To: vehicle design
Subject: driverless van for parcel rounds

A rental firm wants a cabless, self-driving electric delivery van to hire by the month to parcel carriers. It will work in mapped districts under a remote operator. The hirers' staff don't own it: they overload one end, let doors bang and scrape kerbs. We plan 2,000 a year as a middle-priced product.

**Cargo.** 800 kg and at least 3.5 m³, in parcels up to 600 mm wide and 800 mm high. It is loaded by hand from the pavement on the right, with the floor no higher than 850 mm when empty. Doors must stay open on a 5 % street, and the cargo must stay locked if the power fails.

**Driving.** 40 km/h, and 80 km a shift with frequent stops. Laden, it must pull away on a 15 % ramp, hold there without power, and stop from 40 km/h within 15 m on a dry road.

**Room.** At most 4.1 m long, 1.75 m wide and 2.5 m high, for the depot's bays and gate. It must turn between kerbs 11 m apart and keep 130 mm under it when standing laden. Some yards are decks with a limit of 2 t a vehicle, laden.

**Energy.** The firm's workshops service 76.8 V batteries and drives rated 7.5 kW, so both ratings are fixed. A full charge takes at most 8 h from a 230 V, 16 A socket.

**People.** It must detect a child crouching against its side, and tell people in front and behind what it is about to do. A bystander on either side must be able to stop it by hand. If the power fails, its brakes must go on.

**Upkeep.** It lives outdoors, in rain and road salt, and is hosed down. One fitter should replace any damaged outer panel within an hour, and reach the driving electronics without removing outer panels.

Processes and suppliers are open.

**Design reasoning**

**A low floor over four wheels**

I start with the weight. I estimate 1,000 kg empty, so 1,800 kg laden, or 17.7 kN. With the load spread, a rear wheel carries about 4.7 kN and a front one 4.1 kN. I assume a centre of gravity 0.9 m up. With a half track of 0.555 m the van tips at 0.555/0.9 = 0.6 g, so that is my cornering case. The computer keeps bends to half of that, 0.3 g, which is a radius of 42 m at 40 km/h. A tilt test with a high, lopsided load must confirm that limit.

Parcels come from the pavement, so I want one flat floor with openings along its whole length. Wheel boxes inside would let the floor drop, but they would stand in the end openings. The wheels therefore stay underneath. A 175/60 R14 tyre is 566 mm high, and 60 mm of bump brings its top to 626 mm. The box's underside is at 642 mm and the floor's top at 695 mm.

A self-supporting body would be lighter, but a kerb strike would then reach the cargo box. I choose a welded ladder frame with a separate box on eight rubber mounts. The rails are 100 x 50 x 3 mm S355. If a hirer stacks all 800 kg at mid-wheelbase, the box hands it to the rails at the mounts beside the axles. The rear springs take 3.9 kN of it, 0.36 m from the nearest mount, which makes 1.4 kNm. With the battery hung between the axles I reckon on 2 kNm. That is about 46 MPa in two rails, and 115 MPa in a 2.5 g bump.

The battery, about 20 kWh, hangs between the axles. The power electronics sit on trays beyond them.

**Pulling, steering and stopping**

On the 15 % ramp the van needs 2.6 kN for the slope and 0.2 kN for rolling. At a 283 mm radius that is 800 Nm. Hub motors would save the axle, but would need two inverters and put the windings where kerbs hit. I use one motor of 7.5 kW rated and 110 Nm peak, on a rigid rear axle. With 10.06:1 and 95 % efficiency it gives 1,050 Nm. At 40 km/h it turns at 3,770 rpm.

One gear stage won't do. Against a 17-tooth pinion of module 2.5 the wheel would be about 443 mm across, which leaves some 60 mm to the road before any casing. Two helical stages, 57:20 and 60:17, fit a case that clears the road by about 185 mm. The gears are hobbed and case-hardened. The case is gravity die-cast A356, bored after casting.

The axle tubes are 66 x 7 mm. From wheel to damper is 209 mm, so a 2.5 g bump gives 4.7 x 2.5 x 0.209 = 2.5 kNm and 142 MPa. Each half-shaft carries 525 Nm through a 23.4 mm neck, at about 210 MPa in shear, so I take quenched and tempered 42CrMo4. Four trailing links and a lateral rod locate the axle.

In front, a strut carried above the hub would run into the floor. Double wishbones with a 367 mm coil-over damper end at 590 mm, under it. The arms are laser-cut plate with welded eyes, bored after welding because the weld pulls them oval.

Turning both laden front tyres at standstill takes about 225 Nm. At full lock the rack works on an effective arm of about 74 mm at the inner wheel and 120 mm at the outer one, so it needs some 2.5 kN. The steering motor gives 45 Nm on a 13 mm pinion radius, or 3.5 kN, and twice that at its peak.

Each front brake has a 45 mm piston at 10 MPa, so 15.9 kN. With two pads, a friction of 0.35 and a 100 mm radius, that is 1.1 kNm a wheel. The rear calipers have self-locking parking actuators. Their controller has its own reserve and applies them when the supply fails.

**Four doors, and skins that get hit**

Two wide doors would sweep about 1.5 m of pavement, and a roller shutter would take height from the load. I use four hinged doors with openings of 740 x 1,025 mm. The two middle ones open back to back, so they stop at 85 degrees; the end ones open to 170. A stay with a 6 Nm friction pivot holds each leaf and ends its swing on a cushioned stop, so the hinges don't. A leaf of about 13 kg pulls some 2.4 Nm on a 5 % street. The strikes stay locked without power.

The box frame is sawn 6063 extrusion, welded, with bonded aluminium sheet and a plywood floor. Rails across both ends hold the load back in a hard stop. Even if one takes all 800 kg at 0.6 g, it sees 110 MPa, and 6063-T6 yields at 170.

At 2,000 a year, injection tools for covers over a metre across don't pay. Shells, bumpers and skirts are vacuum-formed ABS with 2 degrees of draft and round corners. The small pod covers and latch plates repeat on each van, so they are moulded. A skirt's outermost screw is 690 mm from its middle, and 40 K of sun moves the plastic there by 2.2 mm. A 7 mm shoulder in a 12.5 mm hole allows 2.75 mm.

To see a child against the side, a sensor must look straight down past the skirts, which stand 650 mm from the centre line. Each roof corner therefore carries a pod that overhangs, with a dome lidar at 696 mm. That sets the van's width. A spinning lidar on a mast sees over parked cars. A message display faces each way.

**Wiring, assembly and access**

Traction cables follow the left rail; the 12 V and signal trunk follows the right one. Four steel brake pipes are clipped to the bare frame, each to a union with a short hose at its wheel. The computer and the sensor hub sit behind windows in the end walls, with their plugs in reach from the cargo room. Six screws free each cover.

The frame is welded and dip-coated, then takes pipes, steering, front corners, rear axle, battery and power electronics. The bare box frame is lowered on, gets its floor and is bolted down. Roof, end walls, computer and sensor hub come next. End shells, pods, mast, doors and left wall follow, then bumpers, skirts and wheels.

**Against the memo**

- Payload 800 kg: met in the frame for strength, 115 MPa of 355; the fatigue life of its welds is still to be worked out. Spread out, it brings each rear tyre to 480 kg. I specify 500 kg tyres, but ordinary ones of this size carry less, so the tyre maker must confirm that rating at 40 km/h. Loaded only at one end, front or rear, it overloads that end's tyres: missed. That is my main worry with hirers, so height sensors at the wheels must keep an overloaded van from setting off. Their places, links and wiring have to be worked out. Whether they can tell 500 kg on a tyre from 480 is to be tested.
- Volume: met, about 4.2 m³ inside rails and bows, for 3.5. Parcel size: met, 600 x 800 mm through 740 x 1,025 mm. The far parcels are 1.19 m in, a long reach.
- Floor: met, about 735 mm empty, under 850.
- Doors on a slope: met on paper. Locked without power: met. Outside, only the key draws the bolt; a release button there would open the door whatever the strike does.
- 40 km/h: 7.5 kW gives 0.64 kN, nearly twice what rolling and air take, but the motor's maker must confirm it at 3,770 rpm. The 15 % start: met on paper, 1,050 Nm for 800. Holding there needs 370 Nm from each rear brake; to be tested.
- 80 km: at an estimated 160 Wh/km, 18 usable kWh give about 110 km; to be tested.
- Stopping: about 14 m at 0.6 g with 0.3 s of delay; to be tested.
- Size: met, inside 4.1 x 1.75 x 2.5 m. 3,686 mm over the lamps, 1,555 mm over the pod cameras, and 2,170 mm high, or about 2,210 mm empty.
- Turning: met, 2 x 2.08 / sin 27° is 9.2 m, and under 10 m over the tyres, of 11. Clearance: met with the load spread, 152 mm at the front skid plate for 130. With it all at the front, the van sinks some 30 mm more: missed, so the height sensors must bar that too.
- 2 t laden: about 1.8 t by estimate; to be weighed.
- 76.8 V and 7.5 kW: met. Charging: met, 40 A at 76.8 V is 3.1 kW, so 20 kWh take 6.5 h, which leaves 1.5 h for the taper.
- Detection at the side: to be tested. Displays: met, a 605 x 147 mm screen at each end.
- Hand stop: met, with a button near either end of each side, 1,150 mm up and 155 mm round the corner. With the front pair alone, someone at the tail would have to walk 3.6 m forward. The remote stop is a miss: it depends on the computer, and needs a receiver that works without it, with its own aerial and its own contacts in the stop circuits.
- Brakes on at power loss: to be tested. The parking controller's reserve applies the rear pair only, so the brake unit has one for all four. A stop of 2.2 s at 12 V and 25 A takes 0.7 kJ, and it stores 1 kJ.
- Rain, salt and hosing: to be tested. Banged doors and scraped kerbs: likewise.
- Panels within an hour: a skirt has eight screws and a bumper four; to be timed. Missed for the end shells, roof, left wall, mast cowl and door skins, which are bonded; a damaged door is changed whole. That keeps the box dry, but shells and cowl must be screwed on over seals. Pods and mast reach over the front shell, so its change is to be timed too. Roof and left wall brace the box: will the buyer allow them longer?
- Electronics without removing outer panels: met. The computer and the sensor hub are behind their windows, and the floor lifts out above the inverter, as it does in front. The bearers there leave a gap of 180 mm, and the inverter's terminal box, 75 mm deep, lies wholly under it. With its glands the inverter is 245 mm deep, and a welded tie bar narrows the gap to 150 mm, so it must come out on edge. Lifting it out past the cables is to be tried; if it jams, the bar must be screwed on.
- Cost: not costed; due before release.

One more weak spot is the steering, which has a single motor. If it fails, the van can only stop. The motor needs a second winding with its own driver and supply.

Still missing from the model that follows, and due before release:
- On the road: the height sensors, the second steering winding and the remote stop's receiver.
- In the workshop: screwed shells and cowl.

design.py (build123d, millimetres) builds the pieces and their assembly, and ends with product, the parts list, where each made piece names the folder of its shop programs. Its other words: bodies: what moves as one, the first standing still; joins: how the copies of a body hold; joints: a tree, each at 0 in the pose drawn; stops: copies that meet at the end of a range; loops: pins that close a linkage; couples: gears, screws, belts and cables; rolls: how it runs on the floor; springs: their two ends; order: each copy with the way it comes from, and how far; show: about six seconds of the product at work; along: threaded on before the wire is fixed; bends: pressed aside as the other moves; carries: the load of its use; yearly: how many are made in a year; spec: the ratings, loads, sizes and flows of such a product; drives: what moves each axis; tools: tool points with their payload; harnesses: wires and cables with their ends, holds and runs, cut to length; tolerances: datums, sizes and fits that matter, by piece. Part 1 of 6:

FILE: design.py
"""Cabless delivery van. x to the right, y forward, z up; the origin is on the ground under the rear axle."""
import math
from contextlib import contextmanager
from functools import cache

from build123d import *


def sin(degrees):
    return math.sin(math.radians(degrees))


def cos(degrees):
    return math.cos(math.radians(degrees))


def tan(degrees):
    return math.tan(math.radians(degrees))


def polar(radius, degrees, centre=(0, 0)):
    return centre[0] + radius * cos(degrees), centre[1] + radius * sin(degrees)


def pitch_circle(diameter, count, start=0, centre=(0, 0)):
    return [polar(diameter / 2, start + 360 * k / count, centre) for k in range(count)]


def shifted(places, *centres):
    return [(x + a, y + b) for a, b in centres for x, y in places]


# ---------------------------------------------------------------- main sizes
WHEELBASE, HALF_TRACK = 2080, 555
TYRE_R, TYRE_W = 283, 175  # 175/60 R14
AXLE_Z = TYRE_R
AXLES = (0, WHEELBASE)
MID_Y = 1075  # middle of the box
BOX_HALF_L, BOX_HALF_W = 1670, 635  # between the end shells
BOX_Z, ROOF_Z = 642, 1837
REAR_Y, FRONT_Y = MID_Y - BOX_HALF_L, MID_Y + BOX_HALF_L
SIDES = (1, -1)  # right, left
TRAVEL = 60  # of a wheel, each way
# ---------------------------------------------------------------- chassis frame; sections are width, height, wall, corner
RAIL, CROSS, SPINE = (50, 100, 3, 4.5), (50, 50, 3, 4.5), (40, 40, 3, 4.5)
SILL, BEAM = (40, 40, 5, 7.5), (80, 60, 6, 9)  # their walls take M5 and M6 threads
RAIL_X, FRAME_TOP, RAIL_L = 275, 630, 2 * (BOX_HALF_L + 96)
RAIL_LOW, RAIL_OUT = FRAME_TOP - RAIL[1], RAIL_X + RAIL[0] / 2
SILL_X, SILL_FROM, BEAM_L = 577, 242, 780
OUTRIGGER_Y, HOUSE_T, HOUSE_X, HOUSE_ARC = 262, 1.5, (385, 576), 200  # outriggers and wheel houses clear a front tyre at full lock and full bump
CROWN_R, CROWN_Z = 310, 672  # a wheel house's crown clears the tyre with the rear axle fully crossed
HOUSE_R = math.hypot(OUTRIGGER_Y - CROSS[0] / 2 + CROSS[3], FRAME_TOP - CROSS[1] + CROSS[3] - AXLE_Z) - CROSS[3] - HOUSE_T  # it lies against the outriggers' corners
STAY_T, RIB_D, STAY_BACK, STAY_FOOT = 3, 34, 418, (445, 218, 280)  # each leg of a wheel house has a rib inside and a stay outside: the stay's back edge, and its foot's reach, bottom and top
SKIRT_RAIL, SKIRT_RAIL_FROM, QUARTER_RAIL_L = (40, 40, 5), 400, 160  # angles behind the skirts' lower edges, and where they start from an axle
SLEEVE_D, MOUNT_HOLE, PACK_HOLE = 20, 11, 13  # crush sleeves, where bolts pass through box sections
PACK_Y, PACK_BEARERS, PACK_BOLT_X = 1085, (-405, -135, 135, 405), 395
TRAY_Z, TRAY_T, TRAY_LIP, TRAY_BEND = 310, 3, 30, 5
FRONT_TRAY, FRONT_TRAY_Y, REAR_TRAY, REAR_TRAY_Y = (1000, 310), 2625, (620, 260), -500
HANGER_IN, LOOM_X, LOOM_D, TIE_BAR_L, TIE_BAR_Z = 45, 170, 8, 880, 500
LOOM_Z = FRAME_TOP - CROSS[1] - LOOM_D / 2
BRIDGE_Z, UNION_YS, UNION_Z, UNION_PLATE_T = (590, 672), {"front": 2252, "rear": -290}, 505, 5
# ---------------------------------------------------------------- suspension
LUG_T, FORK, BUSH_L, BUSH_D, EYE_D, EYE_L, PIVOT_HOLE = 5, 40, 39.6, 36, 45, 32, 12.5  # the bolt closes a fork onto its bush
LEAD_IN = 1
ARM_T, ARM_SPREAD = 12, 85
LOWER_PIVOT, LOWER_BALL, UPPER_PIVOT, UPPER_BALL = (188, 185), (478, 185), (262, 400), (448, 400)  # x, z
BALL_R, STUD_RISE, SEAT_L, SEAT_TAPER = 13, 28, 22, 8  # a nut pulls each stud into a 1:8 taper in the knuckle
SMALL_STUD, LARGE_STUD = (BALL_R, 13, 17, 12, 1.25), (17.5, 18, 21, 16, 1.5)  # ball radius, neck, the taper's large end, thread, pitch
UPPER_JOINT, LOWER_JOINT = (22, 8, [(0, -33), (0, 33)]), (28, 10, [(0, -40), (0, 40)])  # housing radius, bolt size, bolts
STRUT_TOP, STRUT_L, SPRING_SEAT, SPRING_L, SPRING_D = (346, 590), 367, 70, 250, 80
FRONT_STRUT_X, REAR_STRUT_Y = 372, -100
FRONT_STRUT_Z = STRUT_TOP[1] - math.sqrt(STRUT_L ** 2 - (FRONT_STRUT_X - STRUT_TOP[0]) ** 2)
FRONT_SPRING, REAR_SPRING = (14, 11, 300), (12, 12, 318)  # wire, coils, free length; they stand as drawn under about the full payload, and still press at full droop
STROKES, OVER_STROKE = {"Front": 41, "Rear": TRAVEL}, 10  # a damper's stroke each way, and the room that is left under its piston at full bump
BUMP_STOP_D, BUMP_STOP_L, BUMP_SQUEEZE = 44, {"Front": 42, "Rear": 60}, 0.7  # the foam ends the stroke, squeezed by this share of its length
LINK_L, LINK_ZS, LINK_TUBE = 420, (218, 368), (28, 3)
PANHARD_Y, PANHARD_Z, PANHARD_X = -170, 338, (-RAIL_X, 225)
BRACE_Z, BRACE_RISE = 397, 17  # the brace from the Panhard spine up to the far rail: where it starts, and its angle
PANHARD_L, COPE_D, COPE_IN = PANHARD_X[1] - PANHARD_X[0], EYE_D + 0.2, 17
ROLL_BAR_D, ROLL_BAR_AT, ROLL_BAR_BEND, ROLL_BAR_TIP = 24, (335, 215, 300), 50, 16  # its corner from the front axle; the bend's radius; the end past the link
ROLL_FLAT = (0.4 * ROLL_BAR_D, 1.96 * ROLL_BAR_D, 2 * ROLL_BAR_TIP, 1.2 * ROLL_BAR_D)  # each end is pressed flat: thick, wide, long, and the run back to round
DROP_LINK_Y, ROLL_BUSH, ROLL_BOLTS, ROLL_STRAP_T, ROLL_FOOT_T = 64, (38, 36), [(0, -36), (0, 36)], 3, 6
LINK_BALL_R, LINK_STUD_RISE, LINK_STUD_L, LINK_HOLE = 11, 21, 29, 12.5  # a drop link has a ball joint at each end; the rise is from a stud's collar to its ball
DROP_LINK_X, DROP_LINK_Z = ROLL_BAR_AT[0] + ROLL_FLAT[0] / 2 + LINK_STUD_RISE, LOWER_PIVOT[1] + ARM_T / 2 + LINK_STUD_RISE
# ---------------------------------------------------------------- wheel ends, outward from the wheel's middle plane
FLANGE_Z, FLANGE_T, HOUSING_SPIGOT, HOUSING_BOLTS, CALIPER_BOLTS = -25, 14, 82, pitch_circle(104, 4, 45), [(70, -52), (70, 52)]
WHEEL_BEARING, SENSOR_AT, ENCODER_Z, AIR_GAP = (39, 72, 37), (52, 0), 12, 1.5
HUB_FACE, WHEEL_OFFSET, PILOT_D, WHEEL_STUDS = 29, 35, 56, pitch_circle(100, 4, 45)  # 4 x 100 wheel fixing
DISC_D, DISC_Z, HOSE_PORT, PARK_PORT = 230, (-7, 5), (100, 32, -63), (100, 32, -90)
SPLINE, SPLINE_END, NUT_SEAT, THREAD_END = (1, 26), 24, 26, 48  # module, teeth
RIM_SEAT_R, RIM_LIP_R, RIM_HALF, RIM_EDGE = 177.4, 195, 63.5, 75  # 14 x 5J H2 to ETRTO
SPOKES, SPOKE_W, SPOKE_BACK, NAVE_R, NAVE_FACE, NUT_POCKET = 10, 19, 30, 74, 62, 50
CAP_GROOVE = (28.8, 53, 56)  # for the hub cap's barb: radius, from, to
# ---------------------------------------------------------------- steering
RACK_Y, RACK_Z, RACK_D, RACK_L, RACK_TRAVEL, RACK_GAPS = -155, 262, 30, 336, 57, 23  # from the front axle
RACK_FLAT, PINION_FACE = (10.5, 156), 26  # the teeth are cut in a flat: its height over the axis, and its length
STEER_MODULE, STEER_TEETH, STEER_SHIFT, STEER_BACKLASH = 2, 13, 0.5, 0.03
RACK_LINE = RACK_FLAT[0] - STEER_MODULE
PINION_Y = -(RACK_LINE + STEER_MODULE * (STEER_TEETH / 2 + STEER_SHIFT))
INNER_BALL_X, OUTER_BALL = 190, (452, -120)  # 33 degrees of lock inside and 27 outside
TIE_ROD_L = math.hypot(OUTER_BALL[0] - INNER_BALL_X, OUTER_BALL[1] - RACK_Y)
RACK_BODY, RACK_BOSSES, RACK_FOOT, RACK_TOP = (48, 110), [(-85, -38), (85, -38)], -42, 36
YOKE_D, YOKE_POCKET, YOKE_END, YOKE_BOSS, YOKE_PLUG = 22, (14.5, 19), 37, (38, 51), (25, 1.5)  # from the rack's axis: the pocket's bore and floor, the boss's diameter and end
YOKE_SPRING, YOKE_PLAY = (2.5, 14, 3, 21), 0.1  # wire, outside, coils, free length
# ---------------------------------------------------------------- drive axle
CASE_X, CASE_TILT = -45, 25
FINAL, FIRST, HELIX = (2.5, 60, 17), (2, 57, 20), 15  # normal module, wheel, pinion; both gears on the layshaft are right-handed, so their thrusts oppose
LAY_X = FINAL[0] * (FINAL[1] + FINAL[2]) / 2 / cos(HELIX)
INPUT_X = LAY_X + FIRST[0] * (FIRST[1] + FIRST[2]) / 2 / cos(HELIX)
RATIO = FINAL[1] / FINAL[2] * FIRST[1] / FIRST[2]
BACKLASH, FINAL_Z, FIRST_Z, LAY_HUB_Z, MOTOR_PINION_Z = 0.15, (-46, -16), (40, 60), 10, 26
CASE_ROOM, CASE_WALL, CASE_DEPTH, CASE_FLOOR, CASE_PAD, CASE_BOSS, CASE_LUG = (86, 67), 6, 62, 12, 87, 94, 16
DIFF_BEARING, LAY_BEARING, DIFF_D, AXLE_TUBE = (45, 75, 16), (25, 62, 17), 96, (66, 7)
TUBE_PILOT, END_FLOAT = 60, 0.15  # the float is at each bearing seat's floor
DIFF_FLANGE, RING_GRIP = (138, 16), 0.04  # the final gear is pressed onto the cage, this much under its size, and bolted to its flange
RING_BOLTS, TUBE_BOLTS, MOTOR_BOLTS = pitch_circle(120, 12), pitch_circle(98, 6, 30), pitch_circle(108, 4, 45, (INPUT_X, 0))
CASE_BOLTS = [*(polar(CASE_ROOM[0] + 16, a) for a in (100, 150, 200, 285)), *(polar(CASE_ROOM[1] + 16, a, (INPUT_X, 0)) for a in (-80, 0, 80)), (88, 93), (98, -92)]
CASE_DOWELS = [polar(CASE_ROOM[0] + 14, 175), polar(CASE_ROOM[1] + 14, 40, (INPUT_X, 0))]
DOWEL_POSITION = 0.04  # the zone that each dowel hole's axis lies in, so that the halves go together
OIL_PLUGS = [polar(76, -90 - CASE_TILT), (120, -58), (INPUT_X, 42)]  # drain at the lowest point, level at the axle's height, breather
MOTOR_D, MOTOR_L, MOTOR_SPIGOT, MOTOR_SHAFT, MOTOR_FLANGE = 200, 202, 80, 22, (134, 8)
O_RING, O_RING_Z = (75, 2.5), CASE_PAD - 7
# ---------------------------------------------------------------- formed covers
WALL, DRAFT, RIM_GAP, RIM_BEAD_W = 3, 2, 3, 5  # the rims of shells and cowl lie on a bead of sealant all round
SHELL_D, SHELL_CORNER, ROOF_EDGE_R, SHELL_LOWER_R = 115, 75, 30, 14
BAND_Z, BAND_H, BAND_T, BAND_END = 1434, 233, 3, 6
SCREEN, DISPLAY, DISPLAY_D = (605, 147), (640, 160), 18  # two 320 x 160 modules
DISPLAY_LEAD_X = 250
BRAKE_LAMP, BRAKE_LAMP_Z, END_CAMERA_Z = (245, 25), 1760, 1693
BADGE_D, BADGE_Z, BADGE_T, BADGE_DISH = 215, 992, 5, 235
SHELL_PLUGS, SHELL_PLUG = [(-480, 700), (480, 700)], (24, 18)  # head and hole
SKIRT_X, SKIRT_TOP, LEDGE_Z, CREASE_Z, SKIRT_LOW = 580, 638, 575, 305, 200
SKIRT_D, SKIRT_BAND_D, SKIRT_FOOT_D = 70, 40, 59  # face, upper band and foot, out from the rim
ARCH_R, SEAM = 372, 2
QUARTER_LOW = 135  # of the sloping lower edge, run on to the axle
BUMPER_LOW, BUMPER_D, BUMPER_BAND_D, BUMPER_CORNER = 262, 150, 105, 90
SKIRT_SCREW_Z, SKIRT_SCREWS = 605, (-690, -260, 260, 690)
SKIRT_FOOT_SCREWS, SHOULDER_SCREW = (-600, -200, 200, 600), (7, 18)  # from below; a screw's shoulder and head
SKIRT_HOLES = (9, 12.5)  # near a skirt's middle and far from it, with room for the plastic to grow in the sun
HOOD, HOOD_TOP, HOOD_D = (150, 70), 612, 67  # in the middle of each skirt: its width at the ledge and at the top
SIDE_REFLECTOR_D, SIDE_REFLECTOR_AT = 34, (350, 607)  # from the front axle
REAR_QUARTER_SCREWS, FRONT_QUARTER_SCREWS = (REAR_Y + 70, -290), (290, FRONT_Y - WHEELBASE - 70)  # from their axles
HATCH, HATCH_Z, HATCH_SINK, HATCH_LOCK_Z = (1110, 190), 438, 4, 362
HATCH_SCREWS, HATCH_SEAL = [(x, 520) for x in (-520, 0, 520)], (26, 2.1, 3)  # the seal's width, and its thickness squeezed and free
FOAM_T = 1.6  # of the pod seals' tape, free
LAMP_D, LAMP_X, LAMP_Z, LAMP_SCREWS = 138, 462, 449, [(-40, 0), (40, 0)]
PLATE, PLATE_Z, PLATE_SCREW_X = (440, 140), 440, 150
REFLECTOR, REFLECTOR_X, BUMPER_SCREW_Z = (46, 136), 259, 495
STRIP, STRIP_X, STRIP_Z = (355, 24), 367, 606
BUMPER_LIDAR, BUMPER_LIDAR_SCREWS = (160, 50, 52), [(-50, 0), (50, 0)]
INLET_AT, SWITCH_AT = (-338, 400), (338, 400)  # front bumper
STOP_AT = [(-480, 1150), (480, 1150)]  # in each end shell, in reach from beside the van
FAN, FAN_XS, FAN_OUT, FAN_SCREWS = (80, 25), (-130, 430), 58, [(x, y) for x in (-35.75, 35.75) for y in (-35.75, 35.75)]  # inlet and outlet in the front shell's underside
GRILLE_D, GRILLE, VENT_D = 22, [(0, 0), *pitch_circle(52, 6)], 50
CAMERA_SCREWS, LENS_D, LEAD_HOLE = [(-22, 0), (22, 0)], 20, 22
# ---------------------------------------------------------------- pods and mast
POD_AT, POD_H, POD_BASE_H, POD_DRAFT, POD_EDGE_R = (630, 0), 88, 8, 3, 22  # from the middle of a shell's rim
POD_PLAN = [(-135, -140, 50), (145, -140, 50), (145, 58, 30), (98, 140, 30), (-135, 140, 50)]
POD_CAMERA_Z, POD_SLOT = 40, (115, 22)
POD_TOWERS, POD_TOWER_H = [(-75, -122), (115, -36), (45, 108)], 72
POD_SCREWS, POD_BRACKET_T, POD_LEAD, GROMMET_HOLE = [(-40, 55), (-40, 110)], 5, (-92, -34), 30
POD_RIM = POD_BASE_H - 1  # the base's rim, under a foam seal
DOME_AT, DOME_D, DOME_SCREWS = (66, -80), 88, [(-28, 0), (28, 0)]
MAST_Y, COWL, COWL_CORNER, COWL_SHOULDER, COWL_CROWN, MAST_H = FRONT_Y - 85, (650, 340), 125, 105, 160, 227
COWL_CONE, MAST_SCREWS = (118, 58), pitch_circle(78, 4)
MAST_FOOT, MAST_FOOT_SCREWS, MAST_FOOT_T, MAST_PLATE_T = (200, 170), [(x, y) for x in (-80, 80) for y in (-65, 65)], 12, 6
MAST_LEAD, AERIAL_AT = (0, 120), (150, 0)  # from the mast's axis
# ---------------------------------------------------------------- box frame and panels
POST_D, POST_W, CORNER_POST_W, SOLE_TIP, SCREW_LAND = 40, 70, 85, 18, 9  # the sole rail is solid so far up from its lower edge
SILL_Z, LINTEL_Z, ROOF_T, SIDE_T = 695, 1720, 2, 2
CANT_W, DRIP = 60, (1748, 12, 10)  # the drip rail's height, depth and reach
BEARER, MOUNT_BEARER, BOW = (50, 35, 3, 0), (90, 35, 5, 0), (40, 30, 3, 0)
MOUNT_X, PAD_T, REBOUND_T, CAP_D, MOUNT_BUSH_D = 345, 12, 6, 45, 32
MOUNT_SQUEEZE = 2  # pad and rebound washer are each this much thicker when free, and are drawn so, into the steel that they press on
MOUNT_YS = [axle + s * OUTRIGGER_Y for axle in AXLES for s in (-1, 1)]
BEARER_YS, BULKHEAD_RAIL_ZS = [645, 1040, 1435], (830, 1390)  # the rails hold the load back under braking
REAR_SEAM, FLOOR_SEAM, FLOOR_GAP, FLOOR_SEAL, FLOOR_SCREW_X, FLOOR_SCREW_IN = -340, 2435, 3, (12, 4), 450, 14  # the floor lifts out behind the rear seam, over the inverter, and ahead of the other, over fuses, brake fluid and buffer battery
BOW_YS = [REAR_Y + 20, MID_Y - 810, MID_Y, MID_Y + 810]
FLOOR_BEAD = 5  # the sealed joint between the floor and each sole rail
FLOOR_T, BULKHEAD_T, BULKHEAD_FLANGE, BULKHEAD_LID, BULKHEAD_Z, BEAD_T = 18, 1.5, 28, 18, (675, 1805), 3
PANEL_WINDOW, PANEL_Z, PANEL_LAP, COVER_T = (660, 440), 1110, 30, 2  # the window in each bulkhead, and its cover
PANEL, PANEL_T, PANEL_FLANGE = (690, 220, 90), 3, 35  # the equipment panel bridges the window, so deep in the bay that its units and all their plugs face the cargo room
PANEL_SCREWS = [(x * (PANEL_WINDOW[0] + PANEL_LAP) / 2, y * (PANEL_WINDOW[1] + PANEL_LAP) / 2) for x in (-1, 0, 1) for y in (-1, 1)]
CABLE_HOLE, CABLE_HOLE_XS, STRIKE_LEAD = 25, (0, LOOM_X - 10), (20, 22)  # the strike's lead: in from its post, and forward
INSIDE_X, FLOOR_LEAD_Y, CABLE_BUSH = BOX_HALF_W - POST_D, 55, (22, 28, 1.5)  # the bush's bore, flange and its thickness
# ---------------------------------------------------------------- doors
DOOR_W, DOOR_H, DOOR_PITCH = 740, LINTEL_Z - SILL_Z, 810  # the opening
DOOR_Z = (LINTEL_Z + SILL_Z) / 2
CORNER_CAP = (26, 2)
SEAL_GAP, SEAL_LAP, SEAL_W, EDGING_W, DOOR_PROUD, DOOR_SKIN_T, DOOR_FACE = 2, 6, 10, 20, 2.5, 2, 0.5
DOOR_D, SEAL_BITE = 26, 0.8  # the seal's lip is drawn into the frame by its squeeze
HINGE_ZS, PIN_OUT, PIN_BACK, KNUCKLE_R, STRAP_L = (792, 1530), 18, 20, 9, 185
HINGE_BASE, STRAP_KNUCKLE, STRAP_SCREWS, BASE_SCREWS = (28, 70, 5), 42, [(72, -20), (72, 20), (160, 0)], [(0, -11), (0, 11)]
DOOR_SWINGS = {1: 170, 2: 85, 3: 85, 4: 170}  # the middle doors open back to back, and stop short of each other
STAY_PIVOT, STAY_ARM, STAY_Z, STAY_STIFFENER_Z = (80, -66), (450, 20, 6), 1697, 1658  # a door's stay: its pivot from the hinge pin, along the door and outward; its arm; their heights
STAY_TRACK, TRACK_SCREWS, SLIDER_D, BUFFER_L, BUFFER_NECK = (295, 605, 22, 16), (308, 592), 16, 20, 3  # its track under the cant rail: from and to along the door, width and height
CORNER_TRIM, CORNER_TRIM_Z, CORNER_TRIM_IN = (24, 3), (688, 1746), 36  # a bright strip beside the hinges on each corner post
STIFFENER = (60, 20, 3, 0, 1)
LATCH_PLATE, LATCH_IN, LATCH_Z = (215, 375), 175, 1168  # in from the opening's free edge
POCKET, POCKET_UP, POCKET_D, GRIP_W = (120, 150), 62, 20, 60
BARREL_Z, BARRELS, BARREL_D = 1078, (-59, 19), 24  # along the door from the plate's middle: the key outside, and the release button inside
LATCH_DIMPLE, LATCH_GROOVE = (10, 170), (85, 8, -133)  # sizes, and height from the plate's middle
LATCH_THROW, KEEPER_REACH, BOLT_DEPTH, LOCK_FOOT_X, LOCK_FOOT_T, LOCK_SCREW_Y = 16, 12, 53, 114, 8, 34
# ---------------------------------------------------------------- electric units
FOOT_T, FIN_H, PACK = 5, 10, (720, 1100, 255)
PANEL_FEET = [(x, y) for x in (-192, 192) for y in (-85, 85)]
UNITS = {  # size, feet, ribbed
    "Inverter": ((260, 150, 90), [(x, y) for x in (-142, 142) for y in (-55, 55)], True), "Charger": ((170, 200, 85), [(x, y) for x in (-60, 60) for y in (-112, 112)], True),
    "Brake unit": ((110, 150, 90), [(0, -87), (0, 87)], False), "Fuse box": ((150, 200, 55), [(0, -112), (0, 112)], False), "Buffer battery": ((150, 200, 130), [(0, -112), (0, 112)], False),
    "Parking brake controller": ((80, 70, 45), [(0, -47), (0, 47)], False),
    "Horn": ((60, 60, 50), [(0, -42), (0, 42)], False), "Computer": ((360, 220, 60), PANEL_FEET, True), "Sensor hub": ((360, 220, 50), PANEL_FEET, True)}
FRONT_UNITS = {"Brake unit": (-410, 0), "Charger": (-140, 0), "Fuse box": (40, 0), "Horn": (185, 70), "Parking brake controller": (185, -62), "Buffer battery": (405, 0)}
INVERTER_AT = (0, -30)
TERMINAL_BOX, TERMINAL_Y, TERMINAL_Z, GLAND_L, LUG_H, LID_T = (-128, 78, 75, 150, 38, 80), 97, 52, 20, 2, 4  # on the inverter's front: from and to in x, y and z; its studs' row and their seats
TERMINALS = {"B+": (-105, 10.1), "B-": (-75, 10.1), "U": (-35, 8.9), "V": (-5, 8.9), "W": (25, 8.9), "PE": (55, 7.6)}  # an M8 stud and a gland for each core: where, and the core's diameter
LID_SCREWS = [(x, y) for x in (TERMINAL_BOX[0] + 6, TERMINAL_BOX[1] - 6) for y in (TERMINAL_BOX[2] + 6, TERMINAL_BOX[3] - 6)]
BOARD, BOARD_T, BOARD_AT, BOARD_HOLES = (90, 130), 1.6, (262, 0), [(x, y) for x in (-40, 40) for y in (-60, 60)]

# ================================================================ sketches and features
ADD, CUT, KEEP = Mode.ADD, Mode.SUBTRACT, Mode.INTERSECT
X, Y, Z = Vector(1, 0, 0), Vector(0, 1, 0), Vector(0, 0, 1)
ACROSS_Y = Plane.XZ  # sketch x, z


def joined(runs):
    """A face inside a chain of points, three-point arcs and longer runs, which are splines."""
    edges = [Edge.make_three_point_arc(*run) if len(run) == 3 else Edge.make_spline(run) for run in runs if len(run) > 2]
    for run, following in zip(runs, runs[1:] + runs[:1]):
        if (following[0] - run[-1]).length > 1e-6:
            edges.append(Edge.make_line(run[-1], following[0]))
    face = Face(Wire(edges))
    return face if face.normal_at().Z > 0 else -face


def outline(*corners):
    """A polygon; a third number rounds that corner."""
    points, runs = [Vector(c[0], c[1]) for c in corners], []
    for k, (corner, p) in enumerate(zip(corners, points)):
        if len(corner) == 2 or not corner[2]:
            runs.append([p])
            continue
        back, on = (points[k - 1] - p).normalized(), (points[(k + 1) % len(points)] - p).normalized()
        half = back.get_angle(on) / 2
        leg = corner[2] / tan(half)
        runs.append([p + back * leg, p + (back + on).normalized() * corner[2] * (1 / sin(half) - 1), p + on * leg])
    return joined(runs)


def both_ways(corners, axis="y"):
    """Half an outline, completed by its mirror image about the sketch's x or y axis."""
    return [*corners, *((-c[0], *c[1:]) if axis == "y" else (c[0], -c[1], *c[2:]) for c in reversed(corners))]


def oblong(x0, x1, y0, y1, r=0):
    return outline((x0, y0, r), (x1, y0, r), (x1, y1, r), (x0, y1, r))


def pad(width, height, r=0, at=(0, 0)):
    return oblong(at[0] - width / 2, at[0] + width / 2, at[1] - height / 2, at[1] + height / 2, r)


def disc(diameter, at=(0, 0)):
    return Face(Wire.make_circle(diameter / 2, Plane((*at, 0))))


def hexagon(across_flats):
    return outline(*pitch_circle(across_flats / cos(30), 6))


def belt(*wheels):
    """The outline of a belt run anticlockwise round circles (x, y, r); a negative r is passed on the outside."""
    ways = []
    for a, b in zip(wheels, wheels[1:] + wheels[:1]):
        dx, dy = b[0] - a[0], b[1] - a[1]
        ways.append(math.degrees(math.atan2(dy, dx) - math.acos((a[2] - b[2]) / math.hypot(dx, dy))))
    runs = []
    for k, (x, y, r) in enumerate(wheels):
        turn = (ways[k] - ways[k - 1]) % 360 - (360 if r < 0 else 0)
        runs.append([Vector(polar(r, ways[k - 1] + turn * part, (x, y))) for part in (0, 0.5, 1)])
    return joined(runs)


def folded(path, thickness, radius):
    """The section of a bent sheet: path is its outer face, and the sheet lies to the left of it."""
    points = [Vector(p) for p in path]
    ways = [(b - a).normalized() for a, b in zip(points, points[1:])]
    outer, inner = [], []
    for k, p in enumerate(points):
        before, after = ways[max(k - 1, 0)], ways[min(k, len(ways) - 1)]
        q = p + Z.cross(before + after) * (thickness / (1 + before.dot(after)))
        radii = (0, 0) if k in (0, len(ways)) else (radius + thickness, radius) if before.cross(after).Z > 0 else (radius, radius + thickness)
        outer.append((p.X, p.Y, radii[0]))
        inner.append((q.X, q.Y, radii[1]))
    return outline(*outer, *reversed(inner))


def prism(sketch, start, end, mode=ADD, plane=Plane.XY, taper=0):
    """Extrudes a sketch between two heights over a plane; with taper it narrows toward the end."""
    face = plane.offset(start) * sketch
    way = plane.z_dir * (end - start)
    if taper:
        add(Solid.extrude_taper(face if face.normal_at().dot(way) > 0 else -face, way, taper), mode=mode)
    else:
        add(Solid.extrude(face, way), mode=mode)


def block(x0, x1, y0, y1, z0, z1, r=0, mode=ADD):
    prism(oblong(x0, x1, y0, y1, r), z0, z1, mode)


def rounds(diameter, places, start, end, mode=ADD, plane=Plane.XY):
    """Round bosses at several places of a plane."""
    add([Solid.make_cylinder(diameter / 2, abs(end - start), Plane(plane.from_local_coords((*p, min(start, end))), plane.x_dir, plane.z_dir)) for p in places], mode=mode)


def holes(diameter, places, start, end, plane=Plane.XY):
    rounds(diameter, places, start, end, CUT, plane)


def spun(profile, mode=ADD, places=((0, 0),), plane=Plane.XY):
    """Revolves a half section of (radius, height) about the plane's normal."""
    solid = Solid.revolve(ACROSS_Y * outline(*profile), 360, Axis.Z)
    add([solid.moved(plane.location * Pos(*p)) for p in places], mode=mode)


def tapped(size, pitch, places, top, depth, plane=Plane.XY):
    """Blind tapped holes, down from top, with the tap drill's run-out and point."""
    core, floor = (size - pitch) / 2, top - depth - 3 * pitch
    spun([(0, top), (size / 2, top), (size / 2, top - depth), (core, top - depth), (core, floor), (0, floor - core * tan(31))], CUT, places, plane)


def ring(bore, outside, start, end, edge=0.0):
    """Half section of a ring with broken edges."""
    a, b = bore / 2, outside / 2
    if not edge:
        return [(a, start), (b, start), (b, end), (a, end)]
    return [(a, start + edge), (a + edge, start), (b - edge, start), (b, start + edge), (b, end - edge), (b - edge, end), (a + edge, end), (a, end - edge)]


def lead_in(diameter, places, mouth, way=-1, plane=Plane.XY):
    """Chamfers a bore that runs from that height along the plane's normal, or against it."""
    spun([(0, mouth - way), (diameter / 2 + LEAD_IN + 1, mouth - way), (diameter / 2, mouth + way * LEAD_IN), (0, mouth + way * LEAD_IN)], CUT, places, plane)


def turned(profile):
    with BuildPart() as piece:
        spun(profile)
    return piece.part


def cut_plate(sketch, thickness, *drillings):
    """A flat piece; each drilling is a diameter and its places."""
    with BuildPart() as piece:
        prism(sketch, 0, thickness)
        for diameter, places in drillings:
            holes(diameter, places, 0, thickness)
    return piece.part


def tube_section(width, height, wall, r, land=0):
    """land: 1 or -1 thickens the upper or lower wall to take threads."""
    more = land * (SCREW_LAND - wall)
    return Face(pad(width, height, r).outer_wire(), [pad(width - 2 * wall, height - 2 * wall - abs(more), max(r - wall, 0), (0, -more / 2)).outer_wire()])


def box_tube(section, length, *drillings):
    """A length of box section along x, about its middle; each drilling is diameter, places, from, to and plane."""
    with BuildPart() as piece:
        prism(tube_section(*section), -length / 2, length / 2, plane=Plane.YZ)
        for drilling in drillings:
            holes(*drilling)
    return piece.part


def mirrored(shape, about=Plane.YZ):
    with BuildPart() as piece:
        add(shape)
        mirror(about=about, mode=Mode.REPLACE)
    return piece.part


def facing(origin, out, across=None):
    """The place whose z axis points along out."""
    return Plane(Vector(origin), x_dir=None if across is None else Vector(across), z_dir=Vector(out)).location


def point(place, *local):
    return (place * Pos(*local)).position


def heading(place, local):
    return point(place, *local) - place.position


# ================================================================ standard parts
HEXAGONS = {6: (10, 4, 5.2, 7), 8: (13, 5.3, 6.8, 9.2), 10: (16, 6.4, 8.4, 11.4), 12: (18, 7.5, 10.8, 14.4)}  # across flats, head, nut, lock nut


def shank(size, length):
    return [(0, -length), (0.4 * size, -length), (size / 2, 0.1 * size - length), (size / 2, 0)]


def make_hex_bolt(size, length):  # ISO 4017
    with BuildPart() as piece:
        prism(hexagon(HEXAGONS[size][0]), 0, HEXAGONS[size][1])
        spun([*shank(size, length), (0, 0)])
    return piece.part


def make_lock_nut(size):  # ISO 7040
    flats, _, nut, high = HEXAGONS[size]
    with BuildPart() as piece:
        prism(hexagon(flats), 0, nut)
        spun([(0, nut), (0.47 * flats, nut), (0.4 * flats, high), (0, high)])
        holes(size, [(0, 0)], 0, high)
    return piece.part


def make_flange_nut(size):  # self-locking, DIN 6926
    flats, flange = {12: (18, 26), 16: (24, 34.5)}[size]
    with BuildPart() as piece:
        spun([(0, 0), (flange / 2, 0), (flange / 2, 0.15 * size), (flats / 2, 0.3 * size), (0.47 * flats, size), (0.4 * flats, 1.2 * size), (0, 1.2 * size)])
        prism(hexagon(flats), 0.15 * size, size)
        holes(size, [(0, 0)], 0, 2 * size)
    return piece.part


def make_cap_screw(size, length):  # ISO 4762
    head, key = {5: (8.5, 4), 6: (10, 5), 8: (13, 6), 10: (16, 8)}[size]
    with BuildPart() as piece:
        spun([*shank(size, length), (head / 2, 0), (head / 2, 0.9 * size), (head / 2 - 0.1 * size, size), (0, size)])
        prism(hexagon(key), 0.45 * size, size, CUT)
    return piece.part


def make_button_screw(size, length):  # ISO 7380
    head, key = {4: (7.6, 2.5), 5: (9.5, 3), 6: (10.5, 4)}[size]
    with BuildPart() as piece:
        spun([*shank(size, length), (head / 2, 0), (head / 2, 0.08 * size), (0.45 * head, 0.22 * size), (0.35 * head, 0.42 * size), (0.22 * head, 0.55 * size), (0, 0.55 * size)])
        prism(hexagon(key), 0.2 * size, size, CUT)
    return piece.part


def make_countersunk_screw(size, length):  # ISO 10642
    with BuildPart() as piece:
        spun([*shank(size, length)[:3], (size / 2, -0.62 * size), (1.12 * size, 0), (0, 0)])
        prism(hexagon({6: 4, 10: 6}[size]), -0.4 * size, 0, CUT)
    return piece.part


def pan_head(profile, size):
    with BuildPart() as piece:
        spun([*profile, (0.94 * size, 0), (0.94 * size, 0.45 * size), (0.6 * size, 0.8 * size), (0, 0.8 * size)])
        for wide, long in ((0.2, 1), (1, 0.2)):
            prism(pad(wide * size, long * size), 0.4 * size, size, CUT)
    return piece.part


def make_pan_screw(size, length):  # ISO 7045
    return pan_head(shank(size, length), size)


def make_tapping_screw(size, length):
    return pan_head([(0, -length), (0.1 * size, -length), (size / 2, 0.8 * size - length), (size / 2, 0)], size)


def make_set_screw(size, length):  # ISO 4026
    with BuildPart() as piece:
        spun([(0, 0), (size / 2, 0), (size / 2, 0.1 * size - length), (0.4 * size, -length), (0, -length)])
        prism(hexagon(size / 2), -0.6 * size, 0, CUT)
    return piece.part


def make_dowel(size, length):  # ISO 2338
    return turned([(0, 0), (0.4 * size, 0), (size / 2, 0.1 * size), (size / 2, length - 0.1 * size), (0.4 * size, length), (0, length)])


def make_clinch_nut(size):
    collar, outside, high = {5: (6.4, 8.7, 2), 6: (8.75, 11.05, 4)}[size]
    return turned([(size / 2, -0.9), (collar / 2, -0.9), (collar / 2, 0), (outside / 2, 0), (outside / 2, high), (size / 2, high)])


def make_standoff():  # M3 x 8
    return turned(ring(3, 4.2, 0, 8))


def countersinks(size, places, top, plane=Plane.XY):
    """Seats for ISO 10642 heads."""
    spun([(0, top), (1.12 * size, top), (0, top - 1.12 * size)], CUT, places, plane)


def raceway(bore, outside, width, play=0):
    """The inner ring's outside, with the groove in which the balls hold the two rings together; with straight sides."""
    r, deep = (bore + 0.32 * (outside - bore)) / 2 + play, 0.05 * (outside - bore)
    return [(r, 0.25 * width + play), (r - deep, 0.25 * width + deep + play), (r - deep, 0.75 * width - deep - play), (r, 0.75 * width - play)]


def inner_ring(bore, outside, width, grooved=False):
    plain = ring(bore, bore + 0.32 * (outside - bore), 0, width, 0.6)
    return turned([*plain[:4], *raceway(bore, outside, width) * grooved, *plain[4:]])


def outer_ring(bore, outside, width, grooved=False):
    """With the balls and shields."""
    balls, land = raceway(bore, outside, width, 0.05), outside / 2 - 0.16 * (outside - bore)
    race = balls[0][0]
    return turned([(race, 0.4), (land, 0.4), (land, 0), *ring(bore, outside, 0, width, 0.6)[2:6], (land, width), (land, width - 0.4), (race, width - 0.4), *balls[::-1] * grooved])


KEY_HEIGHTS = {5: 5, 6: 6, 8: 7}


def parallel_key(width, length):  # DIN 6885 A, lying along x
    return cut_plate(belt((-(length - width) / 2, 0, width / 2), ((length - width) / 2, 0, width / 2)), KEY_HEIGHTS[width])


# ================================================================ chassis frame
def make_rail():
    return box_tube(RAIL, RAIL_L)


CROSS_L, OUTRIGGER_L, PACK_BEARER_L = 2 * RAIL_X - RAIL[0], SILL_X - RAIL_OUT, 2 * PACK_BOLT_X + 60


def make_cross_member():
    return box_tube(CROSS, CROSS_L)


def make_outrigger():
    return box_tube(CROSS, OUTRIGGER_L, (SLEEVE_D, [(MOUNT_X - RAIL_OUT - OUTRIGGER_L / 2, 0)], -CROSS[1], CROSS[1]))


def sills():
    """Each sill's ends and the places of its screws, along the van."""
    return {"Rear sill": (REAR_Y + 15, -SILL_FROM, REAR_QUARTER_SCREWS), "Side sill": (SILL_FROM, WHEELBASE - SILL_FROM, [WHEELBASE / 2 + y for y in SKIRT_SCREWS]),
            "Front sill": (WHEELBASE + SILL_FROM, FRONT_Y - 15, [WHEELBASE + y for y in FRONT_QUARTER_SCREWS])}


def sill(name):
    start, end, spots = sills()[name]
    return box_tube(SILL, end - start, (5, [(y - (start + end) / 2, 0) for y in spots], SILL[1] / 2 - SILL[2], SILL[1]))


def make_rear_sill():
    return sill("Rear sill")


def make_side_sill():
    return sill("Side sill")


def make_front_sill():
    return sill("Front sill")


BEAM_Z = RAIL_LOW - BEAM[1] / 2


def make_bumper_beam():
    return box_tube(BEAM, BEAM_L, (6, [(x, z - BEAM_Z) for x, z in BUMPER_SCREWS], BEAM[0] / 2 - BEAM[2], BEAM[0], ACROSS_Y))


def make_pack_bearer():
    return box_tube(CROSS, PACK_BEARER_L, (SLEEVE_D, [(s * PACK_BOLT_X, 0) for s in SIDES], -CROSS[1], CROSS[1]))


def crush_sleeve(bore, length):
    return turned(ring(bore, SLEEVE_D, -length / 2, length / 2))


def make_pack_sleeve():
    return crush_sleeve(PACK_HOLE, CROSS[1])


def make_outrigger_sleeve():
    return crush_sleeve(MOUNT_HOLE, CROSS[1])


CROWN_RISE = CROWN_Z - CROWN_R - AXLE_Z
HOUSE_START, HOUSE_KNEE = 90 - HOUSE_ARC / 2, math.degrees(math.asin((HOUSE_R - CROWN_R) / CROWN_RISE))
HOUSE_ARCS = [(HOUSE_R, 0, HOUSE_START, HOUSE_KNEE), (CROWN_R, CROWN_RISE, HOUSE_KNEE, 180 - HOUSE_KNEE), (HOUSE_R, 0, 180 - HOUSE_KNEE, 180 - HOUSE_START)]  # radius, centre's height, from, to


def make_wheel_house():
    side = lambda more: [[Vector(polar(r + more, a, (0, rise))) for a in (start, (start + end) / 2, end)] for r, rise, start, end in HOUSE_ARCS]
    with BuildPart() as piece:
        prism(joined(side(HOUSE_T) + [arc[::-1] for arc in reversed(side(0))]), 0, HOUSE_X[1] - HOUSE_X[0])
    return piece.part


RIGGER_LOW, RIGGER_BACK = FRAME_TOP - CROSS[1] - AXLE_Z, OUTRIGGER_Y + CROSS[0] / 2  # from the axle


def make_house_rib():  # about the axle, on the inner edge of a leg and under its outrigger
    outside, inside = HOUSE_R + 6, HOUSE_R - RIB_D
    arc = lambda r, start, end: [Vector(polar(r, a)) for a in (start, (start + end) / 2, end)]
    root = [[Vector(RIGGER_BACK - CROSS[3], RIGGER_LOW)], [Vector(RIGGER_BACK - CROSS[0] - 15, RIGGER_LOW)]]
    return cut_plate(joined([arc(outside, HOUSE_START, 35), *root, arc(inside, 52, HOUSE_START)]), STAY_T)


def make_house_stay():  # about the axle, on the back of a leg; it laps the sill above and the skirt's rail below
    back, (reach, low, high), top = HOUSE_R + HOUSE_T, STAY_FOOT, SKIRT_SCREW_Z + SILL[1] / 2 - SILL[3] - AXLE_Z
    plate = outline((OUTRIGGER_Y, low - AXLE_Z), (reach, low - AXLE_Z, 6), (reach, high - AXLE_Z, 10), (STAY_BACK, high + 40 - AXLE_Z, 30), (STAY_BACK, 170, 60), (RIGGER_BACK + 55, top, 10), (RIGGER_BACK, top), (RIGGER_BACK, RIGGER_LOW), (OUTRIGGER_Y, RIGGER_LOW))
    return cut_plate(plate - disc(2 * back), STAY_T)


SIDE_RAIL_L, SKIRT_FOOT_OUT = WHEELBASE - 2 * SKIRT_RAIL_FROM, 22  # the lower screws, out from a skirt's rim
RAIL_SCREW_OUT = (SKIRT_X - SILL_X + SKIRT_FOOT_OUT) / cos(DRAFT) - (SKIRT_RAIL[1] + WALL) * tan(DRAFT)  # and from a rail's heel


def skirt_rail(length, spots):
    """Along x about its heel; one leg stands on the stays, the other lies on the skirt's lower wall."""
    wide, high, wall = SKIRT_RAIL
    with BuildPart() as piece:
        prism(outline((0, 0), (wide, 0), (wide, wall), (wall, wall), (wall, high), (0, high)), -length / 2, length / 2, plane=Plane.YZ)
        holes(5, [(x, RAIL_SCREW_OUT) for x in spots], 0, wall)
    return piece.part


def make_skirt_rail():
    return skirt_rail(SIDE_RAIL_L, SKIRT_FOOT_SCREWS)


def make_quarter_rail():
    return skirt_rail(QUARTER_RAIL_L, [0])


def cable_bar(length):
    with BuildPart() as piece:
        rounds(LOOM_D, [(0, 0)], -length / 2, length / 2, plane=Plane.YZ)
    return piece.part


def make_loom_bar():
    return cable_bar(2 * BOX_HALF_L)


def make_tie_bar():
    return cable_bar(TIE_BAR_L)


HANGER_L, LINK_SPINE_L, PANHARD_SPINE_L = RAIL_LOW - TRAY_Z - TRAY_T, 340, 220


def make_tray_hanger():
    return box_tube(SPINE, HANGER_L)


def make_link_spine():
    return box_tube(SPINE, LINK_SPINE_L)


def make_panhard_spine():
    return box_tube(SPINE, PANHARD_SPINE_L)


BRACE_SPAN = 2 * RAIL_X - (RAIL[0] + SPINE[0]) / 2
BRACE_L = BRACE_SPAN / cos(BRACE_RISE)


def mitred_box(section, length, start, end):
    """Box section along x whose ends lean toward +x, by these angles, as they rise."""
    high = section[1]
    with BuildPart() as piece:
        prism(tube_section(*section), -length, length, plane=Plane.YZ)
        prism(outline(*((s * length / 2 + z * tan(lean), z) for s, lean in ((1, end), (-1, start)) for z in (-s * high, s * high))), -section[0], section[0], KEEP, ACROSS_Y)
    return piece.part


def make_panhard_brace():
    return mitred_box(SPINE, BRACE_L, -BRACE_RISE, -BRACE_RISE)


def tray(size, spots):
    with BuildPart() as piece:
        prism(folded([(-size[1] / 2, TRAY_LIP), (-size[1] / 2, 0), (size[1] / 2, 0), (size[1] / 2, TRAY_LIP)], TRAY_T, TRAY_BEND), -size[0] / 2, size[0] / 2, plane=Plane.YZ)
        holes(6.6, spots, 0, TRAY_T)
    return piece.part


def make_front_tray():
    return tray(FRONT_TRAY, [p for piece, at in FRONT_UNITS.items() for p in shifted(UNITS[piece][1], at)])


def make_rear_tray():
    return tray(REAR_TRAY, shifted(UNITS["Inverter"][1], INVERTER_AT))


def make_link_cheek():  # about the lower pivot
    rise, top = LINK_ZS[1] - LINK_ZS[0], RAIL_LOW - LINK_ZS[0]
    return cut_plate(outline((-25, -25, 22), (64, -25, 4), (64, top), (-90, top), (-25, rise + 20, 40)), LUG_T, (PIVOT_HOLE, [(0, 0), (0, rise)]))


def make_panhard_cheek():  # about the pivot
    top = RAIL_LOW - PANHARD_Z
    return cut_plate(outline((-25, -25, 22), (64, -25, 4), (64, top), (25, top), (-25, BRACE_Z - PANHARD_Z + 40, 40)), LUG_T, (PIVOT_HOLE, [(0, 0)]))


def make_strut_bridge():
    """It straddles both rails, so the springs' moments cancel in it and the rails take only their force."""
    (low, top), (x, z), inner = BRIDGE_Z, STRUT_TOP, RAIL_X - RAIL[0] / 2
    half = [(inner - 35, low, 30), (inner - 8, RAIL_LOW + 5, 3), (inner, RAIL_LOW + 5), (inner, FRAME_TOP), (RAIL_OUT, FRAME_TOP), (RAIL_OUT, z - 33), (x + 24, z - 24, 22), (x + 24, z + 20, 20), (x - 25, top, 30)]
    return cut_plate(outline(*both_ways(half)), LUG_T, (PIVOT_HOLE, both_ways([STRUT_TOP])))


def make_hose_bracket():  # about the union
    return cut_plate(outline(*both_ways([(18, -17, 8), (18, RAIL_LOW - UNION_Z)])), UNION_PLATE_T, (16.5, [(0, 0)]))


UNION_ENDS = (-30, UNION_PLATE_T + 14)


def make_pipe_union():
    with BuildPart() as piece:
        rounds(16, [(0, 0)], UNION_ENDS[0], UNION_PLATE_T)
        prism(hexagon(19), UNION_PLATE_T, UNION_ENDS[1])
        holes(3.3, [(0, 0)], *UNION_ENDS)
    return piece.part


PIPE_D, PIPE_OFF, PIPE_PITCH, CLIP_W = 4.75, 15, 9, 10  # a clip holds each brake pipe clear of its bar, and of the next pipe


def pipe_clip(ways):
    """About its bar, which it grips from +x; the pipes snap in from the side."""
    seats = [(PIPE_OFF + k * PIPE_PITCH, 0) for k in range(ways)]
    with BuildPart() as piece:
        rounds(LOOM_D + 4, [(0, 0)], -CLIP_W / 2, CLIP_W / 2)
        prism(oblong(0, seats[-1][0], -3.5, 1), -CLIP_W / 2, CLIP_W / 2)
        rounds(PIPE_D + 3.25, seats, -CLIP_W / 2, CLIP_W / 2)
        holes(LOOM_D - 0.08, [(0, 0)], -CLIP_W, CLIP_W)
        holes(PIPE_D, seats, -CLIP_W, CLIP_W)
        block(-LOOM_D, 0, 0.5 - LOOM_D / 2, LOOM_D / 2 - 0.5, -CLIP_W, CLIP_W, mode=CUT)
        for x, _ in seats:
            block(x - 1.9, x + 1.9, 0, PIPE_D, -CLIP_W, CLIP_W, mode=CUT)
    return piece.part


def make_union_nut():
    return cut_plate(hexagon(22), 6, (16, [(0, 0)]))


ROLL_FOOT_Z = ROLL_BAR_AT[2] + ROLL_BUSH[0] / 2
ROLL_HANGER_L = RAIL_LOW - ROLL_FOOT_Z - ROLL_FOOT_T


def make_roll_bar_hanger():
    return box_tube(SPINE, ROLL_HANGER_L)


def make_roll_bar_foot():
    return cut_plate(pad(SPINE[0] + 8, 100, 6), ROLL_FOOT_T, (11, ROLL_BOLTS))


PANHARD_POST_L = 165


def make_panhard_post():
    return box_tube(SPINE, PANHARD_POST_L)

def make_panhard_lug():
    return cut_plate(outline(*both_ways([(15, AXLE_Z + SPINE[1] / 2 - PANHARD_Z), (22, -15, 10), (22, 22, 21)])), LUG_T, (PIVOT_HOLE, [(0, 0)]))


SUBFRAME_LOW = LOWER_PIVOT[1] - 28


def make_subframe_plate():  # waisted, for the tie rod at full lock
    with BuildPart() as piece:
        prism(outline(*both_ways([(LOWER_PIVOT[0] + 26, SUBFRAME_LOW, 30), (LOWER_PIVOT[0] + 26, 300, 50), (RAIL_OUT - 6, UPPER_PIVOT[1] - 25, 40), (RAIL_OUT - 6, RAIL_LOW)])), 0, LUG_T)
        prism(outline(*both_ways([(140, 240, 30), (212, 475, 30)])), 0, LUG_T, CUT)
        holes(PIVOT_HOLE, both_ways([LOWER_PIVOT, UPPER_PIVOT]), 0, LUG_T)
    return piece.part


WEB_L, WEB_LEAN = 390, 18


def make_subframe_web():  # it ties the plates together against the braking force; x runs down from the rail
    half = ARM_SPREAD - FORK / 2 - LUG_T
    return cut_plate(oblong(0, WEB_L, -half, half), LUG_T)


def make_skid_plate():
    return cut_plate(pad(320, 2 * ARM_SPREAD + FORK + 30, 10), LUG_T, (60, [(-80, 0), (80, 0)]))


SHELF_FLANGE, SHELF_BEND = 45, 8
SHELF_Y = -ARM_SPREAD - FORK / 2 - LUG_T - RACK_Y  # the subframe's rear face, from the rack


def make_rack_shelf():  # about the rack's axis
    with BuildPart() as piece:
        prism(folded([(125, RACK_FOOT - SHELF_FLANGE), (125, RACK_FOOT), (-125, RACK_FOOT), (-125, RACK_FOOT - SHELF_FLANGE)], LUG_T, SHELF_BEND), -SHELF_Y, 65, plane=ACROSS_Y)
        holes(11, RACK_BOSSES, RACK_FOOT - LUG_T, RACK_FOOT)
    return piece.part


# ================================================================ suspension
def make_eye():
    with BuildPart() as piece:
        spun(ring(BUSH_D, EYE_D, -EYE_L / 2, EYE_L / 2))
        lead_in(BUSH_D, [(0, 0)], EYE_L / 2)
    return piece.part


def make_bush():
    with BuildPart() as piece:
        spun([(10.5, -7), (12.5, -EYE_L / 2), (BUSH_D / 2 + 0.03, -EYE_L / 2), (BUSH_D / 2 + 0.03, EYE_L / 2), (12.5, EYE_L / 2), (10.5, 7)])
        Sphere(BALL_R + 0.05, mode=CUT)
    return piece.part


def make_bush_sleeve():
    with BuildPart() as piece:
        spun(both_ways([(0, -BUSH_L / 2), (8.2, -BUSH_L / 2), (9, 0.8 - BUSH_L / 2)], "x"))
        Sphere(BALL_R)
        holes(12.2, [(0, 0)], -BUSH_L, BUSH_L)
    return piece.part


def wishbone(length, ball_joint, shoulder, knee, crotch, *drillings):
    """About the pivot's axis, x toward the ball joint."""
    root, outer, inner = EYE_D / 2, ARM_SPREAD + EYE_L / 2 - 2, ARM_SPREAD - EYE_L / 2 + 2
    housing, size, bolts = ball_joint
    half = [(length + housing + size + 2, -22, 20), (length + 8, bolts[0][1] - size - 9, 20), (shoulder, -outer, 40), (root, -outer), (root, -inner), (knee, -inner, 25), crotch]
    with BuildPart() as piece:
        prism(outline(*both_ways(half, "x")), -ARM_T / 2, ARM_T / 2)
        for diameter, places in ((2 * housing + 1, [(length, 0)]), (size + 1, shifted(bolts, (length, 0))), *drillings):
            holes(diameter, places, -ARM_T, ARM_T)
    return piece.part


LOWER_ARM_L, UPPER_ARM_L = LOWER_BALL[0] - LOWER_PIVOT[0], UPPER_BALL[0] - UPPER_PIVOT[0]


def make_lower_wishbone():
    return wishbone(LOWER_ARM_L, LOWER_JOINT, 70, 45, (75, -25, 25), (LINK_HOLE, [(DROP_LINK_X - LOWER_PIVOT[0], s * DROP_LINK_Y) for s in SIDES]))  # one blank serves both sides


def make_upper_wishbone():
    return wishbone(UPPER_ARM_L, UPPER_JOINT, 95, 65, (156, -40, 37))


def make_wishbone_rib():  # about the damper's bolt
    foot = LOWER_PIVOT[1] + ARM_T / 2 - FRONT_STRUT_Z
    return cut_plate(outline((-75, foot), (72, foot), (72, foot + 6), (12, 23, 20), (-14, 23, 20), (-75, foot + 6)), LUG_T, (PIVOT_HOLE, [(0, 0)]))


def ball_seat(radius=BALL_R):
    """Cuts the ball's seat and the mouth that its neck swings in, toward +z."""
    Sphere(radius + 0.05, mode=CUT)
    spun([(0, 0), (24, 14), (0, 14)], CUT)


def ball_joint(stud, housing, size, bolts):
    ball = stud[0]
    with BuildPart() as piece:
        spun([(0, -ball - 6), (housing - 6, -ball - 6), (housing, -ball), (housing, 5), (ball, 0.6 * ball), (0, 0.6 * ball)])
        prism(belt((*bolts[0], size + 3), (0, 0, housing + 4), (*bolts[1], size + 3), (0, 0, housing + 4)), -ARM_T / 2 - size, -ARM_T / 2)
        holes(size, bolts, -20, 0)
        ball_seat(ball)
    return piece.part


def make_ball_joint():
    return ball_joint(SMALL_STUD, *UPPER_JOINT)


def make_lower_ball_joint():
    return ball_joint(LARGE_STUD, *LOWER_JOINT)


NUT_FACE, STUD_THREAD_Z = STUD_RISE + SEAT_L, STUD_RISE + SEAT_L - 2


def seat_radius(stud, depth):
    return (stud[2] - depth / SEAT_TAPER) / 2


def stud_end(stud):
    return NUT_FACE + 1.2 * stud[3] + 2


def ball_stud(stud):
    """Its neck swells into the taper without a shoulder."""
    ball, neck, _, size, _ = stud
    end = stud_end(stud)
    with BuildPart() as piece:
        Sphere(ball)
        spun([(0, 0), (neck / 2, 0), (neck / 2, ball + 2, 10), (seat_radius(stud, -1), STUD_RISE - 1), (seat_radius(stud, STUD_THREAD_Z - STUD_RISE), STUD_THREAD_Z), (size / 2, STUD_THREAD_Z), (size / 2, end - 1), (size / 2 - 1, end), (0, end)])
    return piece.part


def make_ball_stud():
    return ball_stud(SMALL_STUD)


def make_lower_ball_stud():
    return ball_stud(LARGE_STUD)


ROLL_ARM = ROLL_BAR_AT[1] - DROP_LINK_Y + ROLL_BAR_TIP


def make_anti_roll_bar():  # about the middle of its straight
    (thick, wide, long, run), half = ROLL_FLAT, ROLL_BAR_AT[0]
    with BuildPart() as piece:
        with BuildLine() as path:
            FilletPolyline(*both_ways([(half, long + run - ROLL_ARM), (half, 0)]), radius=ROLL_BAR_BEND)
        with BuildSketch(Plane(path.wire() @ 0, z_dir=path.wire() % 0)):
            Circle(ROLL_BAR_D / 2)
        sweep(path=path.wire())
        for s in SIDES:
            end = Plane((s * half, -ROLL_ARM, 0), X, Y)
            prism(pad(thick, wide), 0, long, plane=end)
            loft([end.offset(long) * pad(thick, wide), end.offset(long + run) * disc(ROLL_BAR_D)], ruled=True)
        holes(LINK_HOLE, [(ROLL_BAR_TIP - ROLL_ARM, 0)], -half - thick, half + thick, Plane.YZ)
    return piece.part


def roll_bar_half(upper):
    """Half a bush, about the bar: the upper one is flat for the foot, the lower one round for the strap."""
    r = ROLL_BUSH[0] / 2
    half = pad(2 * r, r, at=(0, r / 2)) if upper else disc(2 * r) & pad(2 * r, r, at=(0, -r / 2))
    with BuildPart() as piece:
        prism(half - disc(ROLL_BAR_D), -ROLL_BUSH[1] / 2, ROLL_BUSH[1] / 2, plane=Plane.YZ)
    return piece.part


def make_roll_bar_strap():
    r, t = ROLL_BUSH[0] / 2, ROLL_STRAP_T
    with BuildPart() as piece:
        prism(pad(2 * (r + t), r, at=(0, r / 2)) + disc(2 * (r + t)) + oblong(-48, 48, r - t, r), -15, 15, plane=Plane.YZ)
        prism(pad(2 * r, 2 * r, at=(0, r)) + disc(2 * r), -15, 15, CUT, Plane.YZ)
        holes(11, ROLL_BOLTS, 0, r)
    return piece.part


DROP_LINK_L = ROLL_BAR_AT[2] - DROP_LINK_Z
LINK_BALLS = [facing((0, 0, 0), -Z, X), facing(Z * DROP_LINK_L, -X, Y)]  # each looks along its stud: down through the wishbone, and inward through the bar


def make_drop_link():  # up from its lower ball
    r = LINK_BALL_R
    with BuildPart() as housing:
        spun([(0, -r - 4), (r - 1, -r - 4), (r + 4, 1 - r), (r + 4, 4), (r, 7), (0, 7)])
        ball_seat(r)
    with BuildPart() as piece:
        rounds(12, [(0, 0)], r + 1, DROP_LINK_L - r - 1)
        add([housing.part.moved(ball) for ball in LINK_BALLS])
    return piece.part


def make_link_stud():
    rise, end = LINK_STUD_RISE, LINK_STUD_RISE + LINK_STUD_L
    with BuildPart() as piece:
        Sphere(LINK_BALL_R)
        spun([(0, 0), (6, 0), (6, rise - 7), (8, rise - 4), (11, rise - 3), (11, rise), (6, rise), (6, end - 1), (5, end), (0, end)])
    return piece.part


def link(length):
    """Along x between the eyes' centres, coped to the eyes."""
    with BuildPart() as piece:
        spun(ring(LINK_TUBE[0] - 2 * LINK_TUBE[1], LINK_TUBE[0], COPE_IN - length / 2, length / 2 - COPE_IN), plane=Plane.YZ)
        holes(COPE_D, [(s * length / 2, 0) for s in SIDES], -EYE_L, EYE_L)
    return piece.part


def make_trailing_link():
    return link(LINK_L)


def make_panhard_rod():
    return link(PANHARD_L)


PISTON_Z, TOP_SEAT, SEAT_R = 140, SPRING_SEAT + SPRING_L, SPRING_D / 2 + 0.5


def damper_eye(height):
    rounds(EYE_D, [(0, height)], -EYE_L / 2, EYE_L / 2, plane=ACROSS_Y)
    holes(BUSH_D, [(0, height)], -EYE_L, EYE_L, ACROSS_Y)
